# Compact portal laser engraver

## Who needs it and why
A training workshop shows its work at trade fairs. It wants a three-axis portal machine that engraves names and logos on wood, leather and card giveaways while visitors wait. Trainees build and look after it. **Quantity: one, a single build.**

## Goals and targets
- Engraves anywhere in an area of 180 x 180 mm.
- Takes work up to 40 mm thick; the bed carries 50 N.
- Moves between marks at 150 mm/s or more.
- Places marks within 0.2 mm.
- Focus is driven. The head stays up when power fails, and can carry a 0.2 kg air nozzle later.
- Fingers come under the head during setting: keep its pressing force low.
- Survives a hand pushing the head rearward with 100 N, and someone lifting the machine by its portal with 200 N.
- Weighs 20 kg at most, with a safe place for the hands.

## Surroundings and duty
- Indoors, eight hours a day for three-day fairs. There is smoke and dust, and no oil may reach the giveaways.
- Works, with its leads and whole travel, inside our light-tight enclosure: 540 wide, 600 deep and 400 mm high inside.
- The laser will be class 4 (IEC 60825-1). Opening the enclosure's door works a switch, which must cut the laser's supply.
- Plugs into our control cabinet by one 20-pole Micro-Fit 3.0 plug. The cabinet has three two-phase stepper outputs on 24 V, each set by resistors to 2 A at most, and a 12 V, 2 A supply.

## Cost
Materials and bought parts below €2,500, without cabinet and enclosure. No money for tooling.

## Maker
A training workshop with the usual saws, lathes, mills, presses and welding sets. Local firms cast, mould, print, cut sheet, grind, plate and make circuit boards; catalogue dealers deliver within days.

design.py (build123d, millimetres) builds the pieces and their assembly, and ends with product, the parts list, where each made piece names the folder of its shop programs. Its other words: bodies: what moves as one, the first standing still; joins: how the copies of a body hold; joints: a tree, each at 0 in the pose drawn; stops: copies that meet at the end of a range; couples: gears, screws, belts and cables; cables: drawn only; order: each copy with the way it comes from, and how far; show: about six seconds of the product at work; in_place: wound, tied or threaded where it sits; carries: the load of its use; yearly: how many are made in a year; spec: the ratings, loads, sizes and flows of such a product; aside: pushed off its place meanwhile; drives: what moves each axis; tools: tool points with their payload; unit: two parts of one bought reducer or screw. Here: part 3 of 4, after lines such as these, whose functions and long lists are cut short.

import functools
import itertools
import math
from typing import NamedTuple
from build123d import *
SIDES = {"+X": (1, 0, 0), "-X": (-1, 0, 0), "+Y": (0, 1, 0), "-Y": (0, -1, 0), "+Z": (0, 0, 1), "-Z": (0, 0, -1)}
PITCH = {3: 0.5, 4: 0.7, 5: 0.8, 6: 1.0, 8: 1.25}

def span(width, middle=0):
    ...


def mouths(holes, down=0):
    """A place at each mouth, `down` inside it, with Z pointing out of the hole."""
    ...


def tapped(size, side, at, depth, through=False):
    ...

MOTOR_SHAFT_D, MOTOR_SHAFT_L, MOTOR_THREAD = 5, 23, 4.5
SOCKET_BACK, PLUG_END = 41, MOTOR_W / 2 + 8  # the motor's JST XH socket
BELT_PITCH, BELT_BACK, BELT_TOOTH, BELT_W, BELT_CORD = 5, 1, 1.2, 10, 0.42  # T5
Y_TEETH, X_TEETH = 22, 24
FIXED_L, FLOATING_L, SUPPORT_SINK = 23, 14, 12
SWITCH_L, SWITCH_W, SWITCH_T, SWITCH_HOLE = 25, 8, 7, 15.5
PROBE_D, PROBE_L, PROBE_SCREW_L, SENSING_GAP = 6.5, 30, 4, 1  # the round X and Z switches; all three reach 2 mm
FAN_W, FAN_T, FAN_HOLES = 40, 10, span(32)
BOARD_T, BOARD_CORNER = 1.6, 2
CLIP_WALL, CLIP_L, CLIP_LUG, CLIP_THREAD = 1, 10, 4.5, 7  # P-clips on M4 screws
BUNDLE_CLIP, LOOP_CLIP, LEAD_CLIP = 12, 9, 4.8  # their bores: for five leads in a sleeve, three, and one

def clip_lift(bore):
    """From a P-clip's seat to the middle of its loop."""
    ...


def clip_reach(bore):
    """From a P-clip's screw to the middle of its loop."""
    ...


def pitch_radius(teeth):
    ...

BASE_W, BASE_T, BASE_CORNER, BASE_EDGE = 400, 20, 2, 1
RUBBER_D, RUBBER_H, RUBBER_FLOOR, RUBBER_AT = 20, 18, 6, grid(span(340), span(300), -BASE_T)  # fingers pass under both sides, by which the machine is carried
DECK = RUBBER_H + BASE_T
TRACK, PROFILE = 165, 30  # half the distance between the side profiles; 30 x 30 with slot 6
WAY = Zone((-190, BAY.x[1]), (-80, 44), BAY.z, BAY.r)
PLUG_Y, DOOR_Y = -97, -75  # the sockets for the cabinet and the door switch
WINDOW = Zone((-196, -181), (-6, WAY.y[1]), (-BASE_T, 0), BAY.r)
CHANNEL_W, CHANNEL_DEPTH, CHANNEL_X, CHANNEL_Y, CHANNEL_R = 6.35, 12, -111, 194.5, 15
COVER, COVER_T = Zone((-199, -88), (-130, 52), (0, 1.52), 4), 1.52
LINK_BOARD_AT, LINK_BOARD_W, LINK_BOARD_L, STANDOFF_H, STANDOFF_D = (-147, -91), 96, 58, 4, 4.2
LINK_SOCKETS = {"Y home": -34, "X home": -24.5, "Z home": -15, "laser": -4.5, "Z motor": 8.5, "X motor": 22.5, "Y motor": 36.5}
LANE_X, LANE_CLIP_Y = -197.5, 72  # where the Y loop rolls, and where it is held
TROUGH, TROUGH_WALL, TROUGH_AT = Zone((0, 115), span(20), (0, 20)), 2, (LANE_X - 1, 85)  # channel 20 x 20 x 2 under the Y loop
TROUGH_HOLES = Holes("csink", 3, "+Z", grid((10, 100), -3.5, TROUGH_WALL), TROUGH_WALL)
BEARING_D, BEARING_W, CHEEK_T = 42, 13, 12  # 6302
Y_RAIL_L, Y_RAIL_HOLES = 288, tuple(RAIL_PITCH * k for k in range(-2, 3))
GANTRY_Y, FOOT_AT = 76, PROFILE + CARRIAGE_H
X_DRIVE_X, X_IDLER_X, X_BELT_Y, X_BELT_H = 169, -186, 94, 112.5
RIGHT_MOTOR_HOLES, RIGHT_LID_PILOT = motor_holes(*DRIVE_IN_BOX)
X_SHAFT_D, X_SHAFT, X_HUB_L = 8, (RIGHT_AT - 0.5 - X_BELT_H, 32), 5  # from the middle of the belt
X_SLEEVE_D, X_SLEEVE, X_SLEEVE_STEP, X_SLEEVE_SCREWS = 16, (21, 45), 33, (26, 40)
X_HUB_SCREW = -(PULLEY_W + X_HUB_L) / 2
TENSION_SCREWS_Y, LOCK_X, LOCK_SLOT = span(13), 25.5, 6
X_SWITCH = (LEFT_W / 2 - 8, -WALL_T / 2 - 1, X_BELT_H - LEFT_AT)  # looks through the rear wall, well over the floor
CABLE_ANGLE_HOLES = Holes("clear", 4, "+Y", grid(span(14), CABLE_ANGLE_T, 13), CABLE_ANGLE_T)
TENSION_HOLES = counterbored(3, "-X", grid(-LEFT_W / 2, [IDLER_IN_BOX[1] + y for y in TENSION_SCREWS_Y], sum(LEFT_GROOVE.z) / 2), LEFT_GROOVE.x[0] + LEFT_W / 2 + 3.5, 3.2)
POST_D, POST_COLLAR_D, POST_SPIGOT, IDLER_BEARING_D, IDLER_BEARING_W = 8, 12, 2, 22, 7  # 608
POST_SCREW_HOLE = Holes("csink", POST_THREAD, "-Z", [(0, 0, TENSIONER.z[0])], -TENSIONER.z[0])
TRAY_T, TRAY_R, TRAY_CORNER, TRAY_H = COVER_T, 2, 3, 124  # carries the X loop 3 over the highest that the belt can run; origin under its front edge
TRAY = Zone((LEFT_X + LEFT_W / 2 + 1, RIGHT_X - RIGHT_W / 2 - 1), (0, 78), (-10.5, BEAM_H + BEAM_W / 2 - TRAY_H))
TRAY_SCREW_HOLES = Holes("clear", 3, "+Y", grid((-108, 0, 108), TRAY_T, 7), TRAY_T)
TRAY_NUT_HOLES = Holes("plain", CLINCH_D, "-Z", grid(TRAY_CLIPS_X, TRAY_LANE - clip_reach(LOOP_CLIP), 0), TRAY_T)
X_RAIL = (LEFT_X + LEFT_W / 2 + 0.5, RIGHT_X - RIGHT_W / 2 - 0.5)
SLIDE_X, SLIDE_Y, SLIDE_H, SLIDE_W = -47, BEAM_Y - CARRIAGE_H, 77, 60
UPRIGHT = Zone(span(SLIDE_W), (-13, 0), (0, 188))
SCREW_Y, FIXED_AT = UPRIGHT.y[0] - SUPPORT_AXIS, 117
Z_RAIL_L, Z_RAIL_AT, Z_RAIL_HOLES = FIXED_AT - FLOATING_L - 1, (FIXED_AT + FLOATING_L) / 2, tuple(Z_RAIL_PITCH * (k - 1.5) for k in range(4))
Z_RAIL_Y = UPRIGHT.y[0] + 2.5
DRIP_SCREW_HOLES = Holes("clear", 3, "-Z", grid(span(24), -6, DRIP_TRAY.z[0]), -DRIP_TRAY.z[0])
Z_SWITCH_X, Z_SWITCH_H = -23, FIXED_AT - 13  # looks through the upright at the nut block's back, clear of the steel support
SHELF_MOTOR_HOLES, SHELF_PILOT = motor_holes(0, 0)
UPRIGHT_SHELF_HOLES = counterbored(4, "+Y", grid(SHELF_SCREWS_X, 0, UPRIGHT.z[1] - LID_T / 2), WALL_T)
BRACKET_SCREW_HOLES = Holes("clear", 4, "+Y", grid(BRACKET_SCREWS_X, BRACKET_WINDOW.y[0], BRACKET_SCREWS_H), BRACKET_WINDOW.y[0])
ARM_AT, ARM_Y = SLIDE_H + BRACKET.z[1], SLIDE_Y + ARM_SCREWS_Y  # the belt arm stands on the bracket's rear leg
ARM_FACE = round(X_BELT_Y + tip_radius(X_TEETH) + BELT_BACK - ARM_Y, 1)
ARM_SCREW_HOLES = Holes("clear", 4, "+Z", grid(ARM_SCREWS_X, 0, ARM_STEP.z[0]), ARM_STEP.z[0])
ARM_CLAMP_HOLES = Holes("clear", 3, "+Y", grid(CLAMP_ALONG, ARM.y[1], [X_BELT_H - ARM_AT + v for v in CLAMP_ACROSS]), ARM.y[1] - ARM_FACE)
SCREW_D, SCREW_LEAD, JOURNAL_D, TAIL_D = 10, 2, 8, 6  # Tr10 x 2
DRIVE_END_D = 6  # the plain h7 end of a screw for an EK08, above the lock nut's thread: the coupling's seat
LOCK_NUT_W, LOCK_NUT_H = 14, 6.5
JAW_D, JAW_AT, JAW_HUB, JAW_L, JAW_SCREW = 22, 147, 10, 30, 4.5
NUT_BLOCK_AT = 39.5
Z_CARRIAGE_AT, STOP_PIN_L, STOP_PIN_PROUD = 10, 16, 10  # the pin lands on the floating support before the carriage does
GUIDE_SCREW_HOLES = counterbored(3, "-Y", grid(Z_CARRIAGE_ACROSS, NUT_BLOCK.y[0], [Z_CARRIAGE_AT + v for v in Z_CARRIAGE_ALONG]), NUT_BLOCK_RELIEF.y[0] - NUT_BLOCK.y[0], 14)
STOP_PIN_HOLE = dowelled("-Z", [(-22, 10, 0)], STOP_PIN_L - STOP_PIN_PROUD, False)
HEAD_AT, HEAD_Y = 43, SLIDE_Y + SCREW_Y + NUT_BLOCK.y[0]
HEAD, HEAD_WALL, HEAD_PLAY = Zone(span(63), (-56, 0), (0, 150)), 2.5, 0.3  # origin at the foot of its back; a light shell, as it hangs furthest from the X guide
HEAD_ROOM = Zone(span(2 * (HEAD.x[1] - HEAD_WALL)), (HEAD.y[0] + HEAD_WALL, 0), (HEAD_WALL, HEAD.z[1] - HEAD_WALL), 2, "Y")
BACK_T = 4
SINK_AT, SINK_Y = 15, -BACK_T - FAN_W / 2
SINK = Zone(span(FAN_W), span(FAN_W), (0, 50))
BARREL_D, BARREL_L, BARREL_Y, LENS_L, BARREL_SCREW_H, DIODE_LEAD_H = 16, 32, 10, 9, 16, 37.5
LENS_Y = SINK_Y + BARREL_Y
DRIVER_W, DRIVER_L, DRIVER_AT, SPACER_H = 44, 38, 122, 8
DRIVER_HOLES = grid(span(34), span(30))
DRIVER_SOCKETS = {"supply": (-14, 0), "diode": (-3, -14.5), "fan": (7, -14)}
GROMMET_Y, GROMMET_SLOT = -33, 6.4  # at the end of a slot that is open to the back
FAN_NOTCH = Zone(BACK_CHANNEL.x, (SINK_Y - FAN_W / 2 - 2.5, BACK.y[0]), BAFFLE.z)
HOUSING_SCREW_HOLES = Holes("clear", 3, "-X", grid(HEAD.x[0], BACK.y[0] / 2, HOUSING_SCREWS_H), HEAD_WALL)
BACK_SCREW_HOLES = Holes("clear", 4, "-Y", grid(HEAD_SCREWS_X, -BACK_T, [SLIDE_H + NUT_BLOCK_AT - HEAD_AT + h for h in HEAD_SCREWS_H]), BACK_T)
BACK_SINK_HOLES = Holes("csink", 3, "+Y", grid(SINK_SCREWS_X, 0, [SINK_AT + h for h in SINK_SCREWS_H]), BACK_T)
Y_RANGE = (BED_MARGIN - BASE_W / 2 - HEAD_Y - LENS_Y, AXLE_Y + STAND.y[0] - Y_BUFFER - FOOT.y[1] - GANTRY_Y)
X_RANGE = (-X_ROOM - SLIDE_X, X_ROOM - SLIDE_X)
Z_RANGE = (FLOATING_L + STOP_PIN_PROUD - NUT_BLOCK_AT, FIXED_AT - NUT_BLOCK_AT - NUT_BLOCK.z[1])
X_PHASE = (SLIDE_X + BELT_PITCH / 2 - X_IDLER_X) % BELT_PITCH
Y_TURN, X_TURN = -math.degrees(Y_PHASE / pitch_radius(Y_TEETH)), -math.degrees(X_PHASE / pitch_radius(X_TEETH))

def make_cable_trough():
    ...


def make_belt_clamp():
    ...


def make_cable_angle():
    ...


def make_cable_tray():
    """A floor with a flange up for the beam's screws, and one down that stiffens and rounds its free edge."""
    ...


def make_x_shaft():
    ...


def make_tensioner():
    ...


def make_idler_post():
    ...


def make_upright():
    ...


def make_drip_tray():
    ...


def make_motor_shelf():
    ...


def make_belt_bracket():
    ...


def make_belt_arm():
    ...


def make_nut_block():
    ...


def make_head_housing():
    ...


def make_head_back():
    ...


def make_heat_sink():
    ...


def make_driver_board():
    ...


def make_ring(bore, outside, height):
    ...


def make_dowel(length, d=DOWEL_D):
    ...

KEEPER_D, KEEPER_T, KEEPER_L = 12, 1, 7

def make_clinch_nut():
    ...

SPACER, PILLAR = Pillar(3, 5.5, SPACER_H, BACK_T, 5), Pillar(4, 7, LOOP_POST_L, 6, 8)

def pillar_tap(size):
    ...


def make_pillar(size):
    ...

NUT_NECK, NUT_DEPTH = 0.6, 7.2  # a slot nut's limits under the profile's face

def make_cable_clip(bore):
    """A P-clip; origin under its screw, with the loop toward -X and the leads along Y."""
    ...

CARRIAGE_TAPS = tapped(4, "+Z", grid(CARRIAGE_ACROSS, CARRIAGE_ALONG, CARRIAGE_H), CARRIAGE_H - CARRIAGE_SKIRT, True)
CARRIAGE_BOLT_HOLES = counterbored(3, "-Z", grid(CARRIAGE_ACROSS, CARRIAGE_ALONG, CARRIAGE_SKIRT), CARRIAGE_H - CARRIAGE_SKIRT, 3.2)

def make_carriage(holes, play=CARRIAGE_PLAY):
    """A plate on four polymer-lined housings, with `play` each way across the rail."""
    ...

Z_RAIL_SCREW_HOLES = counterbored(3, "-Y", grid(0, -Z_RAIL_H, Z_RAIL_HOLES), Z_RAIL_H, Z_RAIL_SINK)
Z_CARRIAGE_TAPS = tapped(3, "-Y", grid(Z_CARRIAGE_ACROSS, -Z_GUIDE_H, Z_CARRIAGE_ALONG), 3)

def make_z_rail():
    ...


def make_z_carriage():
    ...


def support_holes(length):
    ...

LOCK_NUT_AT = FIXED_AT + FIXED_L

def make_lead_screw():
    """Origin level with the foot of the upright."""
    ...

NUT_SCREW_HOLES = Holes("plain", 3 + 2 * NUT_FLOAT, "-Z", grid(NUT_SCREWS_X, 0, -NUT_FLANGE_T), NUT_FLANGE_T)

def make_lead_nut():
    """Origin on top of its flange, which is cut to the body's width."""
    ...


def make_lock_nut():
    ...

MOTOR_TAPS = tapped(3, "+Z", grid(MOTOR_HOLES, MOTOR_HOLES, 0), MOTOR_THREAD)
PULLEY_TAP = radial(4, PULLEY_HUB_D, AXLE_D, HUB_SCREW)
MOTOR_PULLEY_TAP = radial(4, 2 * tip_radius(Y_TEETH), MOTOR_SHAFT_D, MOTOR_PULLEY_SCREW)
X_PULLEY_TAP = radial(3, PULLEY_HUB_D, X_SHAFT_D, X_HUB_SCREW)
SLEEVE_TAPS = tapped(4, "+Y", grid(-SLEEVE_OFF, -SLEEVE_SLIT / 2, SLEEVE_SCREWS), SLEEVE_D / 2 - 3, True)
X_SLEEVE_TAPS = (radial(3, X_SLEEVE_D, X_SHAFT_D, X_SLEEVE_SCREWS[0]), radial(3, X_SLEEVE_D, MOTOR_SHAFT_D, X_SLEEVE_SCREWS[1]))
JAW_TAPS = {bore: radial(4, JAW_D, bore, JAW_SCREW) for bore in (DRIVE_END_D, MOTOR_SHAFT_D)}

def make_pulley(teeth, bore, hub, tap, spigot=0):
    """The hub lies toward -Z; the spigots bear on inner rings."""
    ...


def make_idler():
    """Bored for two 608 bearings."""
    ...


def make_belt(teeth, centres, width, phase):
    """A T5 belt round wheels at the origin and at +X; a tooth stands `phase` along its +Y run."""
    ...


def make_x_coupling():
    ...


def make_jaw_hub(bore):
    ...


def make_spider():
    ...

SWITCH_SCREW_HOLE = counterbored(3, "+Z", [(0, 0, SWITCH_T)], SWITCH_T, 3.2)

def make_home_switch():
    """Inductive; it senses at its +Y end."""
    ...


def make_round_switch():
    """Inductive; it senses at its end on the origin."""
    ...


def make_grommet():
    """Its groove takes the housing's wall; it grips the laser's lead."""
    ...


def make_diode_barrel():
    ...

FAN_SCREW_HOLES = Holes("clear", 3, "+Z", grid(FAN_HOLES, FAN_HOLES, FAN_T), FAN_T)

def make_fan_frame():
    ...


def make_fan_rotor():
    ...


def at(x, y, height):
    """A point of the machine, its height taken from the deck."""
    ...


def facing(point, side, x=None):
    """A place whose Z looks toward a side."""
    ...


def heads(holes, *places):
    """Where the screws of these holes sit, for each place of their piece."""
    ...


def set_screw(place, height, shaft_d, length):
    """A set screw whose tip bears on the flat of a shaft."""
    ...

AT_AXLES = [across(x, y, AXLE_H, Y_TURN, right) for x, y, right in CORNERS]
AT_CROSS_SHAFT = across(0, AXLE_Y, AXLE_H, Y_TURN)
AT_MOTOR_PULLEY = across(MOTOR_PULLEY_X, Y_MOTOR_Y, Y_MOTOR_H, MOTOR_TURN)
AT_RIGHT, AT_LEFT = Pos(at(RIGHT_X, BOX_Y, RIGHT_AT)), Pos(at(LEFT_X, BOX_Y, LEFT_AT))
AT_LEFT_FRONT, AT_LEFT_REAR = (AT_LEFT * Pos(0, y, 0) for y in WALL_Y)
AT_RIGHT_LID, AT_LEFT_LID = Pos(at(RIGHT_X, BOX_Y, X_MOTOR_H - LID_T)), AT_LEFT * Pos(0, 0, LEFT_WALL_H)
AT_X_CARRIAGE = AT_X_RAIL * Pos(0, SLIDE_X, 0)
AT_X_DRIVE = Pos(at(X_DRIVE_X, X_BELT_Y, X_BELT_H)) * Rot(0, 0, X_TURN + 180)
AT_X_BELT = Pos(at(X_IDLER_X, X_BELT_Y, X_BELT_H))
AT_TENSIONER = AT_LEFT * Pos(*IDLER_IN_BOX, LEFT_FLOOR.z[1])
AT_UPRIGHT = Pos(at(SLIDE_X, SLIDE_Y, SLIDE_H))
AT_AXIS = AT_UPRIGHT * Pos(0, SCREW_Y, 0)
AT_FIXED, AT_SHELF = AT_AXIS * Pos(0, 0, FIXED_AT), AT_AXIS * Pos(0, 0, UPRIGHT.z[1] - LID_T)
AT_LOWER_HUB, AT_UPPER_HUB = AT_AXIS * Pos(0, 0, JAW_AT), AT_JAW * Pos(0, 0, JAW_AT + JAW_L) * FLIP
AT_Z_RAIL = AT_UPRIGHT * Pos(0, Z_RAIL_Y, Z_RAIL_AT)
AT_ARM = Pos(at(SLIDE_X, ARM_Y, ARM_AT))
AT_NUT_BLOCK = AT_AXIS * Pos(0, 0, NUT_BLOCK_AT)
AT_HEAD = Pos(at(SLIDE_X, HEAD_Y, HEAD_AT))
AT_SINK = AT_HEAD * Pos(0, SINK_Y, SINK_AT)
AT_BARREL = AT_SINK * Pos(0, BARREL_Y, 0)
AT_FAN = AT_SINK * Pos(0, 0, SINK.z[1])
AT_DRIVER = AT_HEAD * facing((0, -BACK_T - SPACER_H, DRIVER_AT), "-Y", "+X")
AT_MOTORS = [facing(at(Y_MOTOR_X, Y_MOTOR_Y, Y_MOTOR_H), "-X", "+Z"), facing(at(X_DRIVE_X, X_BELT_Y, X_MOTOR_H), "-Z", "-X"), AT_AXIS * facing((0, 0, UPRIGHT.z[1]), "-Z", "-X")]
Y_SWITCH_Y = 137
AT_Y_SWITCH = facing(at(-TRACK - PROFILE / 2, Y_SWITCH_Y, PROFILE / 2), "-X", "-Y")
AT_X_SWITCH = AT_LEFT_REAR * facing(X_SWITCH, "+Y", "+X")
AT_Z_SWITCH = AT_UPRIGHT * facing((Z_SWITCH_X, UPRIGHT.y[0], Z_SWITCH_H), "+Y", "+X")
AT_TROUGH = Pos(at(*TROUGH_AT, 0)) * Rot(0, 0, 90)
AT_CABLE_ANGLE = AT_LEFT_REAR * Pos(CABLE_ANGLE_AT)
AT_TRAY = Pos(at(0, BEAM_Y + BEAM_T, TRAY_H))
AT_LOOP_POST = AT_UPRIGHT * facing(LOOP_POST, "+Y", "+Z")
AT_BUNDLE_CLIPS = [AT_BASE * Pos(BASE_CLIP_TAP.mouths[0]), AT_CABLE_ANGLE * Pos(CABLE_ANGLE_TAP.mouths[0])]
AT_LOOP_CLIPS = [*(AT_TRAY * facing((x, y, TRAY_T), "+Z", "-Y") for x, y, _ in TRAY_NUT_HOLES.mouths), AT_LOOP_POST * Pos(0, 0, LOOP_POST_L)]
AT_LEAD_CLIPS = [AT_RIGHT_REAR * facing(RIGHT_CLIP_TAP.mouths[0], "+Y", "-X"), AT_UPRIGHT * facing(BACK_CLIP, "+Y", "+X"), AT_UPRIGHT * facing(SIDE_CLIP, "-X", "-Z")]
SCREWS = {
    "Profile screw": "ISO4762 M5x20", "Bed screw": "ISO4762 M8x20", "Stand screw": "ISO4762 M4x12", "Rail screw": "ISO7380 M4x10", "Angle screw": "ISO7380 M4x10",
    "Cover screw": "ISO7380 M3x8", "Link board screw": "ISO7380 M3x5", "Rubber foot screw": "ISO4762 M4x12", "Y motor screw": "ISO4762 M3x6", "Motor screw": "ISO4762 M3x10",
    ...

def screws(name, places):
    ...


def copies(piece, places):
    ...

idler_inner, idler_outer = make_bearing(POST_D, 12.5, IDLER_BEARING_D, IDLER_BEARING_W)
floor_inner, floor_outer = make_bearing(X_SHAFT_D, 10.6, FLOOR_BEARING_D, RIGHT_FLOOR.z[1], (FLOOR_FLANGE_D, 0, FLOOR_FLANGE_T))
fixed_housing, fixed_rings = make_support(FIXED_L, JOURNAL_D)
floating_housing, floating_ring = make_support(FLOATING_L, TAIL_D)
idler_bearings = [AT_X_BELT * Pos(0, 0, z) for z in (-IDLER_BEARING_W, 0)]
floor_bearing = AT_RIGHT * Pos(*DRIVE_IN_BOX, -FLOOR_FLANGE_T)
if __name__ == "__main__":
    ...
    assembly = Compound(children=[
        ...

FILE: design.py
        *screws("Motor screw", heads(RIGHT_MOTOR_HOLES, AT_RIGHT_LID) + heads(SHELF_MOTOR_HOLES, AT_SHELF)),  # Motor screw
        floor_bearing * floor_outer,  # Floor bearing outer-1
        floor_bearing * floor_inner,  # Floor bearing inner-1
        AT_X_DRIVE * make_x_shaft(),  # X shaft-1
        AT_X_DRIVE * make_pulley(X_TEETH, X_SHAFT_D, X_HUB_L, X_PULLEY_TAP),  # X pulley-1
        AT_X_DRIVE * make_x_coupling(),  # X coupling-1
        *screws("X set screw", [set_screw(AT_X_DRIVE, z, d, 4) for z, d in zip((X_HUB_SCREW, *X_SLEEVE_SCREWS), (X_SHAFT_D, X_SHAFT_D, MOTOR_SHAFT_D))]),  # X set screw
        AT_TENSIONER * make_tensioner(),  # Tensioner-1
        AT_TENSIONER * make_idler_post(),  # Idler post-1
        *screws("Post screw", heads(POST_SCREW_HOLE, AT_TENSIONER)),  # Post screw
        *copies(idler_outer, idler_bearings),  # Idler bearing outer
        *copies(idler_inner, idler_bearings),  # Idler bearing inner
        AT_X_BELT * Rot(0, 0, X_TURN) * make_idler(),  # Idler-1
        *screws("Idler screw", [AT_X_BELT * Pos(0, 0, IDLER_BEARING_W)]),  # Idler screw
        *screws("Tension screw", heads(TENSION_HOLES, AT_LEFT)),  # Tension screw
        AT_TENSIONER * Pos(LOCK_X, 0, 0) * make_ring(4.3, 9, 0.8),  # Lock washer-1
        *screws("Lock screw", [AT_TENSIONER * Pos(LOCK_X, 0, 0.8)]),  # Lock screw
        AT_X_BELT * make_belt(X_TEETH, X_DRIVE_X - X_IDLER_X, BELT_W, X_PHASE),  # X belt-1

        AT_X_CARRIAGE * make_carriage(CARRIAGE_BOLT_HOLES),  # X carriage-1
        *screws("Carriage screw", heads(CARRIAGE_BOLT_HOLES, AT_X_CARRIAGE)),  # Carriage screw
        AT_UPRIGHT * make_upright(),  # Upright-1
        AT_UPRIGHT * make_belt_bracket(),  # Belt bracket-1
        AT_ARM * make_belt_arm(),  # Belt arm-1
        *screws("Bracket screw", heads(BRACKET_SCREW_HOLES, AT_UPRIGHT)),  # Bracket screw
        *screws("Arm screw", heads(ARM_SCREW_HOLES, AT_ARM)),  # Arm screw
        AT_ARM * facing((0, ARM_FACE - BELT_BACK, X_BELT_H - ARM_AT), "+Y", "+Z") * make_belt_clamp(),  # Belt clamp-1
        *screws("Clamp screw", heads(ARM_CLAMP_HOLES, AT_ARM)),  # Clamp screw
        AT_SHELF * make_motor_shelf(),  # Motor shelf-1
        *screws("Shelf screw", heads(UPRIGHT_SHELF_HOLES, AT_UPRIGHT)),  # Shelf screw
        AT_Z_RAIL * make_z_rail(),  # Z rail-1
        *screws("Z rail screw", heads(Z_RAIL_SCREW_HOLES, AT_Z_RAIL)),  # Z rail screw
        AT_FIXED * fixed_housing,  # Fixed support-1
        AT_FIXED * fixed_rings,  # Fixed support rings-1
        AT_AXIS * floating_housing,  # Floating support-1
        AT_AXIS * floating_ring,  # Floating support ring-1
        *screws("Support screw", heads(support_holes(FIXED_L), AT_FIXED) + heads(support_holes(FLOATING_L), AT_AXIS)),  # Support screw
        AT_UPRIGHT * make_drip_tray(),  # Drip tray-1
        *screws("Drip tray screw", heads(DRIP_SCREW_HOLES, AT_UPRIGHT)),  # Drip tray screw
        AT_AXIS * make_lead_screw(),  # Lead screw-1
        AT_AXIS * Pos(0, 0, LOCK_NUT_AT) * make_lock_nut(),  # Lock nut-1
        AT_LOWER_HUB * make_jaw_hub(DRIVE_END_D),  # Lower jaw hub-1
        AT_LOWER_HUB * make_spider(),  # Spider-1
        AT_UPPER_HUB * make_jaw_hub(MOTOR_SHAFT_D),  # Upper jaw hub-1
        *screws("Jaw set screw", [set_screw(AT_LOWER_HUB, JAW_SCREW, DRIVE_END_D, 6), set_screw(AT_UPPER_HUB, JAW_SCREW, MOTOR_SHAFT_D, 6)]),  # Jaw set screw

        AT_UPRIGHT * Pos(0, Z_RAIL_Y, NUT_BLOCK_AT + Z_CARRIAGE_AT) * make_z_carriage(),  # Z carriage-1
        AT_NUT_BLOCK * make_nut_block(),  # Nut block-1
        AT_NUT_BLOCK * mouths(STOP_PIN_HOLE, STOP_PIN_HOLE.depth)[0] * make_dowel(STOP_PIN_L),  # Stop pin-1
        *screws("Guide screw", heads(GUIDE_SCREW_HOLES, AT_NUT_BLOCK)),  # Guide screw
        AT_NUT_BLOCK * make_lead_nut(),  # Lead nut-1
        *screws("Nut screw", heads(NUT_SCREW_HOLES, AT_NUT_BLOCK)),  # Nut screw
        AT_HEAD * make_head_back(),  # Head back-1
        *screws("Head screw", heads(BACK_SCREW_HOLES, AT_HEAD)),  # Head screw
        AT_SINK * make_heat_sink(),  # Heat sink-1
        *screws("Sink screw", heads(BACK_SINK_HOLES, AT_HEAD)),  # Sink screw
        AT_BARREL * make_diode_barrel(),  # Laser diode-1
        *screws("Barrel set screw", [AT_BARREL * facing((0, -BARREL_D / 2 - 8, BARREL_SCREW_H), "-Y")]),  # Barrel set screw
        AT_FAN * make_fan_frame(),  # Fan frame-1
        AT_FAN * make_fan_rotor(),  # Fan rotor-1
        *screws("Fan screw", heads(FAN_SCREW_HOLES, AT_FAN)),  # Fan screw
        *copies(make_pillar(SPACER), [AT_DRIVER * Pos(x, y, -SPACER_H) for x, y in DRIVER_HOLES]),  # Spacer
        AT_DRIVER * make_driver_board(),  # Driver board-1
        *screws("Driver screw", [AT_DRIVER * Pos(x, y, BOARD_T) for x, y in DRIVER_HOLES]),  # Driver screw
        AT_HEAD * make_head_housing(),  # Head housing-1
        AT_HEAD * facing((HEAD.x[0], GROMMET_Y, DRIVER_AT), "+X") * make_grommet(),  # Grommet-1
        *screws("Housing screw", heads(HOUSING_SCREW_HOLES, AT_HEAD)),  # Housing screw

        AT_Y_SWITCH * make_home_switch(),  # Home switch-1
        *screws("Y switch screw", heads(SWITCH_SCREW_HOLE, AT_Y_SWITCH)),  # Y switch screw
        AT_X_SWITCH * make_round_switch(),  # X switch-1
        *screws("X switch screw", [AT_LEFT_REAR * facing((X_SWITCH[0] + PROBE_D / 2 + PROBE_SCREW_L, 0, X_SWITCH[2]), "+X")]),  # X switch screw
        AT_Z_SWITCH * make_round_switch(),  # Z switch-1
        *screws("Z switch screw", [AT_UPRIGHT * facing((Z_SWITCH_X - PROBE_D / 2 - PROBE_SCREW_L, UPRIGHT.y[0] / 3, Z_SWITCH_H), "-X")]),  # Z switch screw
        AT_TROUGH * make_cable_trough(),  # Cable trough-1
        *screws("Trough screw", heads(TROUGH_HOLES, AT_TROUGH)),  # Trough screw
        AT_CABLE_ANGLE * make_cable_angle(),  # Cable angle-1
        *screws("Cable angle screw", heads(CABLE_ANGLE_HOLES, AT_CABLE_ANGLE)),  # Cable angle screw
        AT_TRAY * make_cable_tray(),  # Cable tray-1
        *screws("Tray screw", heads(TRAY_SCREW_HOLES, AT_TRAY)),  # Tray screw
        *copies(make_clinch_nut(), heads(TRAY_NUT_HOLES, AT_TRAY)),  # Tray nut
        AT_LOOP_POST * make_pillar(PILLAR),  # Loop post-1
        *copies(make_cable_clip(BUNDLE_CLIP), AT_BUNDLE_CLIPS),  # Bundle clip
        *copies(make_cable_clip(LOOP_CLIP), AT_LOOP_CLIPS),  # Loop clip
        *copies(make_cable_clip(LEAD_CLIP), AT_LEAD_CLIPS),  # Lead clip
        *screws("Clip screw", [place * Pos(0, 0, 2 * CLIP_WALL) for place in AT_BUNDLE_CLIPS + AT_LOOP_CLIPS + AT_LEAD_CLIPS]),  # Clip screw
    ])


# ---------------------------------------------------------------- the product

def n(name, *numbers):
    """Copies by their numbers; a range stands for all that it holds."""
    return [f"{name}-{k}" for item in numbers or (1,) for k in (item if isinstance(item, range) else (item,))]


def upto(last, first=1):
    return range(first, last + 1)


def made(name, material="aluminium 6061-T6", finish="aluminium"):
    return {name: {"folder": name.lower().replace(" ", "_"), "material": material, "finish": finish}}


def threads(*groups):
    """A bought unit's tapped holes."""
    return [{"male": False, "d": h.size, "pitch": PITCH[h.size], "from": list(p), "to": list(Vector(p) - Vector(SIDES[h.side]) * h.depth)} for h in groups for p in h.mouths]


def fine_thread(male, low, high):
    return [{"male": male, "d": JOURNAL_D, "pitch": 1, "from": [0, 0, high], "to": [0, 0, low]}]


def stud(size, length):
    return [{"male": True, "d": size, "pitch": PITCH[size], "from": [0, 0, 0], "to": [0, 0, -length]}]


def unit(name, material, finish, grams=None, tapped_holes=()):
    return {"bought": name, "material": material, "finish": finish, **({"grams": grams} if grams else {}), **({"threads": list(tapped_holes)} if tapped_holes else {})}


def put(items, side=None, travel=40):
    return {"put": items, "from": list(SIDES[side] if isinstance(side, str) else side), "travel": travel} if side else {"put": items}


def aside(name, steps, side, travel):
    """A group that is built on the bench, and its way in."""
    return [{"group": name, "steps": steps}, put(["@" + name], side, travel)]


def led(items, *moves):
    """A way in of several moves (side, travel), from the place outward."""
    return {"put": items, "path": [[travel * v for v in SIDES[side]] for side, travel in moves]}


def point(place, *offset):
    return list((place * Pos(*offset or (0, 0, 0))).position)


def way_out(place):
    """Where a set screw comes from."""
    return list(Plane(place).x_dir * -1)


def stand_steps(k):
    """Both bearings go into stand k from inside its fork, up to their snap rings; the pulley between them keeps them there."""
    out, inward = ("+X", "-X") if k % 2 else ("-X", "+X")
    axle = n("Front axle", k) if k < 3 else n("Rear axle", k - 2)
    return [put(n("Stand", k)), *(led(n("Stand bearing outer", b) + n("Stand bearing inner", b), (side, BEARING_W + 1), ("+Z", 60)) for b, side in ((2 * k - 1, out), (2 * k, inward))),
            put(n("Y pulley", k), "+Z", 60), put(axle, out, 95), put(n("Pulley set screw", k), way_out(AT_AXLES[k - 1]), 25)]


def motor_unit(k):
    return n("Motor", k) + n("Rotor", k)


def hinge(name, on, place, axis):
    return {"name": name, "type": "hinge", "on": on, "moves": name, "at": point(place), "axis": list(SIDES[axis])}


def slide(name, on, moves, place, axis, limits):
    return {"name": name, "type": "slide", "on": on, "moves": moves, "at": point(place), "axis": list(SIDES[axis]), "range": list(limits)}


ALUMINIUM, STEEL, BEARING_STEEL, FEET = "aluminium 6061-T6", "steel C45", "bearing steel 100Cr6", n("Right foot") + n("Left foot")
GUIDE = "double rail guide 06-30 with dry polymer carriage, {} long"
FLOATING_GUIDE = f"{GUIDE.format(Y_RAIL_L)}, fixed on the right and floating on the left"
STEPPER = "stepper motor NEMA 17, 42 x 47, 0.9 deg, 0.59 Nm, 2 A, with XH socket"
STAND_BEARING, FLOOR_BEARING = "ball bearing 6302-2RZ NR 15x42x13, snap ring, non-contact seals", "flanged ball bearing F688-2Z 8x16x5"
FIXED, FLOATING = "screw support EK08 with two angular-contact bearings", "screw support EF08 with ball bearing"
LEAD_SET, JAW, FAN = "lead screw Tr10x2 with bronze flange nut, ends machined", "jaw coupling 22 x 30, bores 6 and 5", "fan 40 x 40 x 10, 12 V 1 W"
Z_GUIDE = f"miniature ball guide MGW9C, lightly preloaded, rail {Z_RAIL_L} long"
SENSOR = "2 mm on all metals, NPN, normally closed, 12 V 10 mA"
# With the payload, at 200 mm/s and 500 mm/s2 and a friction of 0.17 in the dry guides, X needs 17 N of its 25 and Y 14 N of its 27; Z needs 20 N.
# Friction holds the rotors back by 0.08 mm in X and 0.06 in Y; the controller adds twice that at each reversal.
HOLDING, RUNNING = 0.59, 0.47  # N m of the motor at 2 A rms, at rest and at 110 rpm on 24 V
Z_CURRENT = 0.125  # the most that the Z driver's sense resistors allow of the 2 A: with its weight the head presses a finger by 102 N at most
SCREW_DRY, SCREW_GREASED = 0.25, 0.4  # the lead screw's efficiency


def belt_drive(joint, k, teeth):
    radius = pitch_radius(teeth) / 1000
    return {"joint": joint, "by": motor_unit(k), "rated": round(RUNNING / radius), "peak": round(HOLDING / radius), "speed": 200, "brake": False}


def thrust(torque, efficiency):
    return round(2 * math.pi * torque * Z_CURRENT * efficiency / (SCREW_LEAD / 1000))


# Electrics. The controller, three stepper drivers, key switch, stop button and emission lamp are in a cabinet of their own; its
# cable plugs into the 20-pole Micro-Fit socket J1 of the link board, in the base's left edge. The stop button opens the cabinet's
# contactor, which cuts both supplies.
#   Motor rail   cabinet, 24 V 5 A supply, through three chopper drivers: X and Y at 2 A rms a phase, Z at 0.25 A (XH plugs and AWG 22 bear 3 A)
#     Y motor    driver Y, J1.1-4   -> J8, 4 x AWG 22 in the channel under the base
#     X motor    driver X, J1.5-8   -> J7, 4 x AWG 22 through the Y loop and under the tray
#     Z motor    driver Z, J1.11-14 -> J6, 4 x 0.14 mm2 through the Y and X loops
#   Switch rail  cabinet, 12 V 2 A supply, J1.9, returning by J1.19-20, through the link board's fuse; 0.03 A
#     Y, X and Z home switches (J2, J3, J4; 3 x 0.14 mm2) -> the controller's inputs, J1.18, 17 and 16
#   Laser rail   12 V 0.8 A, from that fuse through the door switch on J9 (2 x 0.14 mm2): with J9 open the head has no supply, whatever the PWM line does
#     head       J5, 3 x 0.25 mm2 with the PWM line (J1.15) through all three loops;  J1.10 takes this rail back to the emission lamp and the controller's hold input, which keeps X and Y still while the door is open
#     diode      driver board's 1.36 A buck stage, J2 (XH), twin lead;  fan: driver board J3 (PH, too small for the diode's plug), 12 V 0.08 A, twin lead
# The steppers run open loop: there are no encoders and no brakes. The diode is a class 4 laser: the machine stands on the floor of a
# light-tight enclosure, 540 x 600 x 400 inside, which is no part of it and whose door works that switch.
# Each lead ends in its keyed plug; the leads of a loop are of drag-chain grade and share a braided sleeve. Only the motors' plugs are drawn
LEAD_D = {"X motor": 4.8, "Y motor": 4.8, "Z motor": 3.7, "laser": 4, "X home": 3.2, "Y home": 3.2, "Z home": 3.2, "door": 3.2, "cabinet": 9}
SLEEVE_PLACES = {"X home": -2, "Z motor": -1, "laser": 0, "Z home": 1, "X motor": 2}  # round the sleeve
FIVE, THREE = (3.5, 72), (2.25, 120)  # the radius and angle at which so many leads lie round a sleeve's middle
BEND = 15
Y_SLACK, X_SLACK, Z_SAG = 195, 18, 25  # where the rolling loops begin to turn, and how far the head's lead hangs: enough for the whole travel
BAY_H = STANDOFF_H + BOARD_T + 3 - BASE_T - COVER_T


def via(body, x, y, height, way):
    return [body, [round(v, 2) for v in at(x, y, height)], list(SIDES[way] if isinstance(way, str) else way)]


def spot(place, *offset):
    """A point of a piece, its height taken from the deck."""
    return Vector(point(place, *offset)) - Vector(0, 0, DECK)


def through_clip(body, place, bore, way):
    middle = spot(place, -clip_reach(bore), 0, clip_lift(bore))
    return [via(body, *(middle + Vector(SIDES[way]) * end), way) for end in span(CLIP_L)]


def sleeved(name, *runs):
    """A lead's points along the runs (ring, points) of a sleeve, in which it keeps its place round every bend."""
    points, heading, outward = [], Vector(SIDES["+Y"]), Vector(SIDES["-Z"])
    for (radius, pitch), run in runs:
        for body, middle, way in run:
            bend = heading.cross(Vector(way))
            if bend.length:
                outward = outward.rotate(Axis((0, 0, 0), bend), heading.get_angle(Vector(way)))
            heading = Vector(way)
            place = Vector(middle) + outward.rotate(Axis((0, 0, 0), heading), pitch * SLEEVE_PLACES[name]) * radius
            points.append([body, [round(v, 2) for v in place], way])
    return points


def link_socket(name):
    return [via("frame", LINK_BOARD_AT[0] + LINK_SOCKETS[name], LINK_BOARD_AT[1] + LINK_BOARD_L / 2, BAY_H, "+Y")]


def lead(name, *parts):
    return {"d": LEAD_D[name], "finish": "black rubber", "through": [p for part in parts for p in part]}


def head_via(x, y, z, way):
    return via("head", SLIDE_X + x, HEAD_Y + y, HEAD_AT + z, way)


def outside(name, y, x):
    """From the base's left edge down to the table, and away to the back."""
    low = LEAD_D[name] / 2 - DECK
    return lead(name, [*(via("frame", edge, y, BAY_H + 1, "-X") for edge in (LINK_BOARD_AT[0] - LINK_BOARD_W / 2, -BASE_W / 2 - 10)), via("frame", x, y + 45, low, "+Y"), via("frame", x, 0, low, "+Y")])


Y_PLUG, X_PLUG, Z_PLUG = (spot(place, 0, PLUG_END, -SOCKET_BACK) for place in AT_MOTORS)
X_PROBE, Z_PROBE = (spot(place, 0, 0, PROBE_L) for place in (AT_X_SWITCH, AT_Z_SWITCH))
Y_ANCHOR = spot(AT_BUNDLE_CLIPS[1], -clip_reach(BUNDLE_CLIP), 0, clip_lift(BUNDLE_CLIP))
X_LANE, X_ANCHOR = (spot(place, -clip_reach(LOOP_CLIP), 0, clip_lift(LOOP_CLIP)) for place in AT_LOOP_CLIPS[1:])
TROUGH_H, WINDOW_X, CHANNEL_H = TROUGH_WALL + BUNDLE_CLIP / 2, sum(WINDOW.x) / 2, CHANNEL_DEPTH - BASE_T - 6
Y_LOOP_R, X_LOOP_R = (Y_ANCHOR.Z - TROUGH_H) / 2, (X_LANE.Y - X_ANCHOR.Y) / 2  # 10 and 8 times the thickest lead
Y_LOOP = (FIVE, [via("frame", WINDOW_X + 2.5, 2, BAY_H, (-0.3, 1, 0.15)), via("frame", WINDOW_X, 24, -1.5, (0, 1, 0.85)), via("frame", WINDOW_X - 4, 46, 9, (-0.3, 1, 0)),
                 *through_clip("frame", AT_BUNDLE_CLIPS[0], BUNDLE_CLIP, "+Y"), via("frame", LANE_X, TROUGH_AT[1] + 3, TROUGH_H, "+Y"), via("frame", LANE_X, Y_SLACK, TROUGH_H, "+Y"),
                 via("frame", LANE_X, Y_SLACK + Y_LOOP_R, TROUGH_H + Y_LOOP_R, "+Z"), *through_clip("gantry", AT_BUNDLE_CLIPS[1], BUNDLE_CLIP, "-Y"),
                 via("gantry", LANE_X + 13, X_LANE.Y + 1, Y_ANCHOR.Z + 13, (1, 0, 1))])
X_LOOP = (THREE, [via("gantry", TRAY.x[0] - 12, X_LANE.Y, X_LANE.Z, "+X"), *(p for place in AT_LOOP_CLIPS[:2] for p in through_clip("gantry", place, LOOP_CLIP, "+X")),
                  via("gantry", X_SLACK, X_LANE.Y, X_LANE.Z, "+X"), via("gantry", X_SLACK + X_LOOP_R, X_LANE.Y - X_LOOP_R, X_LANE.Z + 4, "-Y"), *through_clip("cross slide", AT_LOOP_CLIPS[2], LOOP_CLIP, "-X")])
SIDE_X, UNDER_TRAY = SLIDE_X + UPRIGHT.x[0] - clip_lift(LEAD_CLIP), (X_LANE.Y + 1.5, TRAY_H - 3)  # the X motor's lead is tied to the tray's rear flange
PLUGS_Y, LEAD_Y, FAN_TOP = -BACK_T - SPACER_H - BOARD_T - 7, FAN_NOTCH.y[0] + 1.25, SINK_AT + SINK.z[1] + FAN_T
TWIN, SWITCH_X = ((-1, "red rubber"), (1, "black rubber")), -TRACK - (PROFILE + SWITCH_T) / 2
LEADS = [
    lead("Y motor", link_socket("Y motor"),
         [via("frame", CHANNEL_X, WAY.y[1] - 10, CHANNEL_H, "+Y"), via("frame", CHANNEL_X, CHANNEL_Y - CHANNEL_R, CHANNEL_H, "+Y"), via("frame", CHANNEL_X + CHANNEL_R, CHANNEL_Y, CHANNEL_H, "+X"),
          via("frame", Y_PLUG.X - BEND, CHANNEL_Y, CHANNEL_H, "+X"), via("frame", Y_PLUG.X, CHANNEL_Y, CHANNEL_H + BEND, (0, 0.3, 1)),
          via("frame", Y_PLUG.X, CHANNEL_Y + 1.5, Y_PLUG.Z - BEND + 1, "+Z"), via("frame", *Y_PLUG, "-Y")]),
    lead("X motor", link_socket("X motor"), sleeved("X motor", Y_LOOP), [via("gantry", x, *UNDER_TRAY, "+X") for x in (X_PROBE.X - 10, TRAY.x[1])],
         [via("gantry", X_PLUG.X - BEND - 1, X_PLUG.Y + BEND + 2, UNDER_TRAY[1], (1, -0.3, 0))], through_clip("gantry", AT_LEAD_CLIPS[0], LEAD_CLIP, "+Z"),
         [via("gantry", X_PLUG.X, X_PLUG.Y + BEND, X_PLUG.Z - BEND, "+Z"), via("gantry", *X_PLUG, "-Y")]),
    lead("Z motor", link_socket("Z motor"), sleeved("Z motor", Y_LOOP, X_LOOP), [via("cross slide", SIDE_X, X_ANCHOR.Y - 1, X_ANCHOR.Z + BEND, "+Z")], through_clip("cross slide", AT_LEAD_CLIPS[1], LEAD_CLIP, "+Z"),
         [via("cross slide", Z_PLUG.X, Z_PLUG.Y + BEND, Z_PLUG.Z - BEND, "+Z"), via("cross slide", *Z_PLUG, "-Y")]),
    lead("laser", link_socket("laser"), sleeved("laser", Y_LOOP, X_LOOP), [via("cross slide", SIDE_X, X_ANCHOR.Y - BEND, X_ANCHOR.Z + 10, (0, -1, 0.6))], through_clip("cross slide", AT_LEAD_CLIPS[2], LEAD_CLIP, "-Y"),
         [via("cross slide", SIDE_X - BEND, HEAD_Y + 10, HEAD_AT + DRIVER_AT - Z_SAG, (-0.4, -1, 0)), head_via(HEAD.x[0] - 3, GROMMET_Y, DRIVER_AT, "+X"), head_via(HEAD_ROOM.x[0] + 1.5, GROMMET_Y, DRIVER_AT, "+X"),
          head_via(DRIVER_SOCKETS["supply"][0], PLUGS_Y, DRIVER_AT, "+Y")]),
    lead("Z home", link_socket("Z home"), sleeved("Z home", Y_LOOP, X_LOOP), [via("cross slide", SIDE_X + 3, X_ANCHOR.Y + 2, X_ANCHOR.Z + 11, "+Z"), via("cross slide", *Z_PROBE, "-Y")]),
    lead("X home", link_socket("X home"), sleeved("X home", Y_LOOP), [via("gantry", X_PROBE.X - 12, X_PROBE.Y + 12, X_PROBE.Z + 6, (1, 0, -0.3)), via("gantry", *X_PROBE, "-Y")]),
    lead("Y home", link_socket("Y home"), [via("frame", SWITCH_X - 2, -18, -7, "+Y"), via("frame", SWITCH_X - 2, 4, 0, (0, 1, 0.8)),
                                           *(via("frame", SWITCH_X + 1, y, 9, "+Y") for y in (28, Y_SWITCH_Y - SWITCH_W / 2))]),

    *({"d": 1.6, "finish": finish, "through": [
        head_via(x, LENS_Y, SINK_AT + BARREL_L, "+Z"), *(head_via(x, y, SINK_AT + DIODE_LEAD_H, "-Y") for y in (LENS_Y - 6, LEAD_Y + 6)),
        *(head_via(x, LEAD_Y, z, "+Z") for z in (SINK_AT + DIODE_LEAD_H + 6, FAN_TOP)), head_via(DRIVER_SOCKETS["diode"][0] + x, PLUGS_Y, DRIVER_AT + DRIVER_SOCKETS["diode"][1], "+Y")]} for x, finish in TWIN),
    *({"d": 1.2, "finish": finish, "through": [head_via(10 + x, SINK_Y - 18, FAN_TOP, "+Z"), head_via(DRIVER_SOCKETS["fan"][0] + x, PLUGS_Y, DRIVER_AT + DRIVER_SOCKETS["fan"][1], "+Y")]} for x, finish in TWIN),
    outside("cabinet", PLUG_Y, -BASE_W / 2 - 50), outside("door", DOOR_Y, -BASE_W / 2 - 30),
]


product = {
    "name": "Portable laser engraver",
    "yearly": 1,  # a one-off for a trade fair stand
    "pieces": {
        **made("Base plate"), **made("Bay cover", "aluminium 5052-H32"), **made("Side profile", "aluminium 6063-T6", "#3cb414 anodised"), **made("Bed section", "aluminium 6063-T6", "#93a3a5 anodised"),
        **made("Stand"), **made("Front axle", STEEL, "steel"), **made("Rear axle", STEEL, "steel"), **made("Cross shaft", STEEL, "steel"), **made("Motor angle", "steel DC01", "zinc steel"),
        **made("Right foot"), **made("Left foot"), **made("Belt drawer"), **made("Belt clamp"), **made("Clamp block"), **made("Clamp plate"), **made("Right floor"), **made("Right front"), **made("Right rear"), **made("Right lid"),
        **made("Left floor"), **made("Left front"), **made("Left rear"), **made("Left lid"), **made("Beam"), **made("X shaft", STEEL, "steel"), **made("Tensioner"), **made("Idler post", STEEL, "steel"),
        **made("Upright"), **made("Drip tray"), **made("Motor shelf"), **made("Belt bracket"), **made("Belt arm"), **made("Nut block"), **made("Head housing", "PA12", "#c8cacd paint"), **made("Head back"), **made("Heat sink", finish="black anodised"),
        **made("Y stop"), **made("Cable trough", "aluminium 6063-T6"), **made("Cable angle", "aluminium 6063-T6"), **made("Cable tray", "aluminium 5052-H32"),
        **made("Link board", "FR4", "green plastic"), **made("Driver board", "FR4", "green plastic"),
        "Motor": unit(STEPPER, STEEL, "#0c0c0e paint", 300, threads(MOTOR_TAPS)), "Rotor": unit(STEPPER, STEEL, "steel", 90),
        "Motor plug": unit("JST XH plug, 4 poles, keyed", "PA6", "white plastic"),
        "Y rail": unit(FLOATING_GUIDE, ALUMINIUM, "aluminium"), **{name: unit(FLOATING_GUIDE, "zinc", "#45484e paint", 100, threads(CARRIAGE_TAPS)) for name in ("Y carriage", "Floating carriage")},
        "X rail": unit(GUIDE.format(round(X_RAIL[1] - X_RAIL[0])), ALUMINIUM, "#93a3a5 anodised"), "X carriage": unit(GUIDE.format(round(X_RAIL[1] - X_RAIL[0])), "zinc", "#26262c paint", 100),
        "Z rail": unit(Z_GUIDE, BEARING_STEEL, "steel", 93), "Z carriage": unit(Z_GUIDE, BEARING_STEEL, "steel", 40, threads(Z_CARRIAGE_TAPS)),
        "Stand bearing outer": unit(STAND_BEARING, BEARING_STEEL, "#45484e paint", 62), "Stand bearing inner": unit(STAND_BEARING, BEARING_STEEL, "#303438 paint", 20),
        "Idler bearing outer": {"bought": "BEARING 608"}, "Idler bearing inner": {"bought": "BEARING 608"},
        "Floor bearing outer": unit(FLOOR_BEARING, BEARING_STEEL, "steel"), "Floor bearing inner": unit(FLOOR_BEARING, BEARING_STEEL, "steel"),
        "Fixed support": unit(FIXED, STEEL, "#7d8c8c paint", 170), "Fixed support rings": unit(FIXED, BEARING_STEEL, "steel"),
        "Floating support": unit(FLOATING, STEEL, "#7d8c8c paint", 110), "Floating support ring": unit(FLOATING, BEARING_STEEL, "steel"),
        "Lock nut": unit("square lock nut M8x1", STEEL, "steel", tapped_holes=fine_thread(False, 0, LOCK_NUT_H)),
        "Lead screw": unit(LEAD_SET, STEEL, "steel", tapped_holes=fine_thread(True, LOCK_NUT_AT - 1, JAW_AT)), "Lead nut": unit(LEAD_SET, "phosphor bronze", "bronze"),
        "Lower jaw hub": unit(JAW, ALUMINIUM, "#93a3a5 anodised", tapped_holes=threads(JAW_TAPS[DRIVE_END_D])), "Spider": unit(JAW, "TPU", "#26262c plastic"),
        "Upper jaw hub": unit(JAW, ALUMINIUM, "#93a3a5 anodised", tapped_holes=threads(JAW_TAPS[MOTOR_SHAFT_D])),
        "Shaft coupling": unit("rigid clamp coupling 32 x 40, bore 15", ALUMINIUM, "aluminium", tapped_holes=threads(SLEEVE_TAPS)),
        "X coupling": unit("rigid set-screw coupling 16 x 24, bores 8 and 5", ALUMINIUM, "aluminium", tapped_holes=threads(*X_SLEEVE_TAPS)),
        "Y pulley": unit("timing pulley T5, 22 teeth, bore 15", ALUMINIUM, "aluminium", tapped_holes=threads(PULLEY_TAP)),
        "Motor pulley": unit("timing pulley T5, 22 teeth, bore 5", ALUMINIUM, "aluminium", tapped_holes=threads(MOTOR_PULLEY_TAP)),
        "X pulley": unit("timing pulley T5, 24 teeth, bore 8", ALUMINIUM, "aluminium", tapped_holes=threads(X_PULLEY_TAP)),
        "Idler": unit("timing idler T5, 24 teeth, bore 22", ALUMINIUM, "aluminium"),
        # The Y and X belts are open lengths whose ends meet in their clamps; they are drawn closed
        "Y belt": unit("timing belt T5 x 10, 800 long, ends joined in the clamp", "TPU", "#26262c plastic"), "X belt": unit("timing belt T5 x 10, 830 long, ends joined in the clamp", "TPU", "#26262c plastic"),
        "Motor belt": unit("timing belt T5 x 8, endless, 195 long", "TPU", "#26262c plastic"),
        "Laser diode": unit("laser diode module 445 nm, 2.5 W light, 5 V 1.5 A, brass barrel 16 x 32 with lens", "brass C360", "brass", 35),
        "Fan frame": unit(FAN, "PBT-GF30", "black plastic", 10), "Fan rotor": unit(FAN, "PBT-GF30", "black plastic", 4),
        "Home switch": unit(f"inductive proximity switch 8 x 7 x 25, end sensing, {SENSOR}", "PBT-GF30", "black plastic", 5),
        **{name: unit(f"inductive proximity switch 6.5 x 30, smooth barrel, flush, {SENSOR}", "stainless steel 304", "steel", 5) for name in ("X switch", "Z switch")},
        "Grommet": unit("rubber grommet, bore 3.8, neck 6.6 x 2.5", "rubber EPDM", "black rubber"),
        **{f"Slot nut M{d}": unit(f"T-slot nut M{d} for slot 6, with spring ball", STEEL, "zinc steel", tapped_holes=threads(tapped(d, "+Z", [(0, 0, -NUT_NECK)], NUT_DEPTH - NUT_NECK, True))) for d in (3, 4, 5)},
        **{name: unit(f"nylon P-clip for {bore} mm, hole 4.5", "PA6", "black plastic") for name, bore in (("Bundle clip", BUNDLE_CLIP), ("Loop clip", LOOP_CLIP), ("Lead clip", LEAD_CLIP))},
        **{name: unit(f"hexagon standoff M{size.thread} x {size.height}, male and female", "brass C360", "brass", tapped_holes=stud(size.thread, size.stud) + threads(pillar_tap(size))) for name, size in (("Spacer", SPACER), ("Loop post", PILLAR))},
        "Keeper screw": unit("button head screw M4 x 8 with captive 12 mm washer", STEEL, "zinc steel", tapped_holes=stud(4, KEEPER_L)),
        "Rubber foot": unit(f"screw-on rubber foot {RUBBER_D} x {RUBBER_H} with steel washer moulded in", "rubber EPDM", "black rubber"),
        "Y buffer": {"bought": "FOOT 10x3"}, "X buffer": {"bought": "FOOT 10x8"}, "Standoff": {"bought": "STANDOFF M3x4"}, "Tray nut": {"bought": "CLINCH M4"}, "Lock washer": {"bought": "ISO7089 M4"},
        "Right dowel": {"bought": "ISO2338 4x30"}, "Left dowel": {"bought": "ISO2338 4x24"}, "Beam dowel": {"bought": "ISO2338 4x12"}, "Profile dowel": {"bought": "ISO2338 6x12"}, "Stop pin": {"bought": "ISO2338 4x16"},
        **{name: {"bought": size, "finish": "zinc steel" if name in ("Stand screw", "Bed screw") else "blackened steel"} for name, size in SCREWS.items()},
    },
    "bodies": {
        "frame": n("Base plate"),
        "Y rotor": n("Rotor", 1) + n("Motor pulley") + n("Pulley set screw", 6),
        "Y shaft": n("Cross shaft") + n("Shaft coupling", 1, 2) + n("Coupling screw", upto(4)) + n("Rear axle", 1, 2) + n("Y pulley", 3, 4, 5) + n("Pulley set screw", 3, 4, 5) + n("Stand bearing inner", upto(8, 5)),
        "right return": n("Front axle", 1) + n("Y pulley", 1) + n("Pulley set screw", 1) + n("Stand bearing inner", 1, 2),
        "left return": n("Front axle", 2) + n("Y pulley", 2) + n("Pulley set screw", 2) + n("Stand bearing inner", 3, 4),
        "gantry": [*n("Y carriage"), *n("Floating carriage"), *FEET, *n("Foot screw", upto(8)), *n("X buffer", 1, 2), *n("Belt drawer", 1, 2), *n("Drawer screw", 1, 2), *n("Right dowel", 1, 2), *n("Left dowel", 1, 2),
                   *n("Clamp block"), *n("Clamp plate"), *(f"{side} {part}-1" for side in ("Right", "Left") for part in ("floor", "front", "rear", "lid")),
                   *n("Right wall screw", upto(4)), *n("Right stack screw", upto(4)), *n("Left wall screw", upto(4)), *n("Left stack screw", upto(4)), *n("Lid screw", upto(8)),
                   *n("Beam"), *n("Beam dowel", 1, 2), *n("Beam screw", upto(8)), *n("X rail"), *n("Rail screw", upto(14, 11)), *n("Motor", 2), *n("Motor plug", 2), *n("Motor screw", upto(4)),
                   *n("Floor bearing outer"), *n("Tensioner"), *n("Idler post"), *n("Post screw"), *n("Idler bearing inner", 1, 2), *n("Idler screw"), *n("Tension screw", 1, 2),
                   *n("Lock washer"), *n("Lock screw"), *n("X belt"), *n("X switch"), *n("X switch screw"), *n("Cable angle"), *n("Cable angle screw", 1, 2),
                   *n("Cable tray"), *n("Tray screw", upto(3)), *n("Tray nut", 1, 2), *n("Bundle clip", 2), *n("Loop clip", 1, 2), *n("Lead clip", 1), *n("Clip screw", 2, 3, 4, 6)],
        "X rotor": n("Rotor", 2) + n("X coupling") + n("X shaft") + n("X pulley") + n("X set screw", upto(3)) + n("Floor bearing inner"),
        "X return": n("Idler") + n("Idler bearing outer", 1, 2),
        "cross slide": [*n("X carriage"), *n("Carriage screw", upto(4)), *n("Upright"), *n("Belt bracket"), *n("Belt arm"), *n("Bracket screw", 1, 2), *n("Arm screw", 1, 2), *n("Belt clamp"), *n("Clamp screw", upto(4)),
                        *n("Motor shelf"), *n("Shelf screw", 1, 2), *n("Motor", 3), *n("Motor plug", 3), *n("Motor screw", upto(8, 5)), *n("Z rail"), *n("Z rail screw", upto(4)),
                        *n("Fixed support"), *n("Floating support"), *n("Support screw", upto(4)), *n("Drip tray"), *n("Drip tray screw", 1, 2), *n("Z switch"), *n("Z switch screw"), *n("Loop post"), *n("Loop clip", 3), *n("Lead clip", 2, 3), *n("Clip screw", 5, 7, 8)],
        "Z rotor": n("Rotor", 3) + n("Upper jaw hub") + n("Spider") + n("Lower jaw hub") + n("Jaw set screw", 1, 2) + n("Lead screw") + n("Lock nut") + n("Fixed support rings") + n("Floating support ring"),
        "head": [*n("Z carriage"), *n("Nut block"), *n("Stop pin"), *n("Guide screw", upto(4)), *n("Lead nut"), *n("Nut screw", 1, 2), *n("Head back"), *n("Head screw", upto(4)), *n("Heat sink"), *n("Sink screw", upto(4)),
                 *n("Laser diode"), *n("Barrel set screw"), *n("Fan frame"), *n("Fan screw", upto(4)), *n("Spacer", upto(4)), *n("Driver board"), *n("Driver screw", upto(4)), *n("Head housing"), *n("Grommet"), *n("Housing screw", 1, 2)],
        "fan": n("Fan rotor"),
    },
    "joins": [
        *([ring, "Idler-1", "glue"] for ring in n("Idler bearing outer", 1, 2)),
        ["Floating support ring-1", "Lead screw-1", "press"],  # a push fit that the support's circlip secures
        *([f"Shaft coupling-{k}", shaft, "clamp"] for k in upto(2) for shaft in n("Cross shaft") + n("Rear axle", k)),
        *([pin, "Base plate-1", "press"] for pin in n("Profile dowel", upto(4))),
        *([pin, "Right foot-1", "press"] for pin in n("Right dowel", 1, 2)), *([pin, "Left foot-1", "press"] for pin in n("Left dowel", 1, 2)),
        ["Beam dowel-1", "Left front-1", "press"], ["Beam dowel-2", "Right front-1", "press"], ["Stop pin-1", "Nut block-1", "press"],
        *([post, "Bay cover-1", "press"] for post in n("Standoff", upto(4))), *([nut, "Cable tray-1", "press"] for nut in n("Tray nut", 1, 2)),
        *([f"Motor plug-{k}", f"Motor-{k}", "press"] for k in upto(3)),  # held by the socket's friction lock
        ["Grommet-1", "Head housing-1", "press"],
        *([buffer, host, "glue"] for buffer, host in zip(n("Y buffer", upto(4)) + n("X buffer", 1, 2), n("Y stop", 1, 2) + n("Stand", 3, 4) + FEET)),
    ],
    "joints": [
        slide("Y", "frame", "gantry", Pos(at(0, GANTRY_Y, PROFILE + 7.5)), "+Y", Y_RANGE),
        slide("X", "gantry", "cross slide", AT_X_CARRIAGE * Pos(0, 0, 7.5), "+X", X_RANGE),
        slide("Z", "cross slide", "head", AT_NUT_BLOCK * Pos(0, Z_RAIL_Y - 5 - SCREW_Y, Z_CARRIAGE_AT), "+Z", Z_RANGE),
        hinge("Y shaft", "frame", AT_CROSS_SHAFT, "+X"), hinge("Y rotor", "frame", AT_MOTOR_PULLEY, "+X"),
        hinge("right return", "frame", AT_AXLES[0], "+X"), hinge("left return", "frame", AT_AXLES[1], "+X"),
        hinge("X rotor", "gantry", AT_X_DRIVE, "+Z"), hinge("X return", "gantry", AT_X_BELT, "+Z"),
        hinge("Z rotor", "cross slide", AT_FIXED, "+Z"), hinge("fan", "head", AT_FAN, "+Z"),
    ],
    "stops": [
        {"joint": "Y", "at": Y_RANGE[0], "between": ["Y carriage-1", "Y buffer-1"]}, {"joint": "Y", "at": Y_RANGE[1], "between": ["Right foot-1", "Y buffer-3"]},
        {"joint": "X", "at": X_RANGE[0], "between": ["Belt bracket-1", "X buffer-2"]}, {"joint": "X", "at": X_RANGE[1], "between": ["Belt bracket-1", "X buffer-1"]},
        {"joint": "Z", "at": Z_RANGE[0], "between": ["Stop pin-1", "Floating support-1"]}, {"joint": "Z", "at": Z_RANGE[1], "between": ["Nut block-1", "Fixed support-1"]},
    ],
    "couples": [
        {"follows": "Y shaft", "drive": "Y", "ratio": -360 / (Y_TEETH * BELT_PITCH), "between": ["Y pulley-3", "Belt drawer-1"], "belt": "Y belt-1"},
        {"follows": "Y shaft", "drive": "Y", "ratio": -360 / (Y_TEETH * BELT_PITCH), "between": ["Y pulley-4", "Belt drawer-2"], "belt": "Y belt-2"},
        {"follows": "right return", "drive": "Y shaft", "between": ["Y pulley-1", "Y pulley-3"], "belt": "Y belt-1"},
        {"follows": "left return", "drive": "Y shaft", "between": ["Y pulley-2", "Y pulley-4"], "belt": "Y belt-2"},
        {"follows": "Y rotor", "drive": "Y shaft", "between": ["Motor pulley-1", "Y pulley-5"], "belt": "Motor belt-1"},
        {"follows": "X rotor", "drive": "X", "ratio": -360 / (X_TEETH * BELT_PITCH), "between": ["X pulley-1", "Belt clamp-1"], "belt": "X belt-1"},
        {"follows": "X return", "drive": "X rotor", "between": ["Idler-1", "X pulley-1"], "belt": "X belt-1"},
        {"follows": "Z rotor", "drive": "Z", "ratio": -360 / SCREW_LEAD, "between": ["Lead screw-1", "Lead nut-1"], "unit": True},  # the Tr10 x 2 thread is drawn plain
    ],
    "drives": [belt_drive("Y", 1, Y_TEETH), belt_drive("X", 2, X_TEETH), {"joint": "Z", "by": motor_unit(3), "rated": thrust(RUNNING, SCREW_DRY), "peak": thrust(HOLDING, SCREW_GREASED), "speed": 10, "brake": False}],
    "tools": [{"on": "Laser diode-1", "at": point(AT_BARREL, 0, 0, -LENS_L), "payload_kg": 0.2}],
    "cables": LEADS,
    "order": [
        put(n("Base plate")), put(n("Profile dowel", upto(4)), "+Z"),
        *aside("right profile", [put(n("Side profile", 1)), put(n("Slot nut M5", 4, 5, 6) + n("Slot nut M4", 1, 2, 5, 6, 9, 10, 13, 14, upto(21, 17), 27, 28), "-Y", 410)], "+Z", 40),
        *aside("left profile", [put(n("Side profile", 2)), put(n("Slot nut M5", 1, 2, 3) + n("Slot nut M4", 3, 4, 7, 8, 11, 12, 15, 16, upto(26, 22), 29, 30) + n("Slot nut M3"), "-Y", 410)], "+Z", 40),
        put(n("Profile screw", upto(6)), "-Z"), put(n("Bundle clip", 1), "+Z"), put(n("Clip screw", 1), "+Z"),
        put(n("Y rail", 1) + n("Y carriage"), "+Z"), put(n("Y rail", 2) + n("Floating carriage"), "+Z"), put(n("Rail screw", 1, 2, 3, 5, 6, 7, 8, 10), "+Z"),
        {**put(n("Rail screw", 4, 9), "+Z"), "aside": {carriage: [0, 25, 0] for carriage in n("Y carriage") + n("Floating carriage")}},
        put(n("Home switch") + n("Y stop", 1, 2), "-X", 20), put(n("Y switch screw") + n("Stop screw", upto(4)), "-X"), put(n("Y buffer", 1, 2), "+Y", 10),
        *aside("front right", stand_steps(1), "+Z", 60), *aside("front left", stand_steps(2), "+Z", 60),
        {"group": "rear right", "steps": stand_steps(3)}, {"group": "rear left", "steps": stand_steps(4)},
        # The endless motor belt is laid round both its pulleys while they are loose, and goes on the cross shaft with them; the motor's shaft enters its pulley afterwards.
        {"group": "belt set", "steps": [put(n("Y pulley", 5)), put(n("Motor pulley"), "-Y"), {"put": n("Motor belt"), "in_place": "threaded"}]},
        *aside("rear drive", [put(n("Cross shaft")), put(["@belt set"], "+X", 130), put(n("Pulley set screw", 5), way_out(AT_CROSS_SHAFT), 25),
                              put(n("Shaft coupling", 1), "+X"), put(n("Shaft coupling", 2), "-X"), put(["@rear right"], "+X"), put(["@rear left"], "-X")], "+Z", 70),
        put(n("Stand screw", 5, 6, 15, 16), "+X", 20), put(n("Stand screw", 7, 8, 13, 14), "-X", 20), put(n("Y buffer", 3, 4), "-Y", 10),
        {"group": "Y motor", "steps": [put(n("Motor angle")), put(motor_unit(1), "+X"), put(n("Y motor screw", upto(4)), "-X")]},
        led(["@Y motor"], ("+X", 45), ("-Y", 80), ("+Z", 60)), put(n("Pulley set screw", 6), way_out(AT_MOTOR_PULLEY)), put(n("Angle screw", 1, 2), "+Z"),
        *({**put(items, "+Z"), "aside": {"Floating carriage-1": [0, -80, 0]}} for items in (n("Cable trough"), n("Trough screw", 1, 2))),
        put(FEET, "+Z"), put(n("Foot screw", upto(8)) + n("Right dowel", 1, 2) + n("Left dowel", 1, 2) + n("Belt drawer", 1, 2), "+Z"), put(n("Drawer screw", 1, 2), "+Y", 20),
        put(n("X buffer", 1), "-X", 15), put(n("X buffer", 2), "+X", 15), {"put": n("Y belt", 1, 2), "in_place": "threaded"}, put(n("Clamp block") + n("Clamp plate"), "+Z"),
        put(n("Floor bearing outer") + n("Floor bearing inner"), "+Z"),
        *aside("right box", [put(n("Right floor")), put(n("Right front") + n("Right rear"), "+Z"), put(n("Right wall screw", upto(4)), "-Z")], "+Z", 40),
        *aside("left box", [put(n("Left floor")), put(n("Left front"), "-Y"), put(n("Left wall screw", 1, 2), "-Y")], "+Z", 40),
        put(n("Right stack screw", upto(4)) + n("Left stack screw", upto(4)), "+Z", 70), put(n("Beam dowel", 1, 2), "+Y", 15), put(n("Beam"), "+Y", 20), put(n("Beam screw", upto(8)), "+Y", 80),
        # The jack screws tension the Y belts before the front stands are screwed tight; the couplings are clamped with the gantry held square; only then comes the bed.
        led(n("Jack screw", 1, 2), ("+Y", 25), ("+Z", 150)), put(n("Stand screw", 1, 2, 11, 12), "+X", 20), put(n("Stand screw", 3, 4, 9, 10), "-X", 20), put(n("Coupling screw", upto(4)), list(Plane(AT_CROSS_SHAFT).y_dir)),
        *(put(n("Bed section", k), "+Z") for k in upto(3)), put(n("Bed screw", upto(12)), "+Z"),
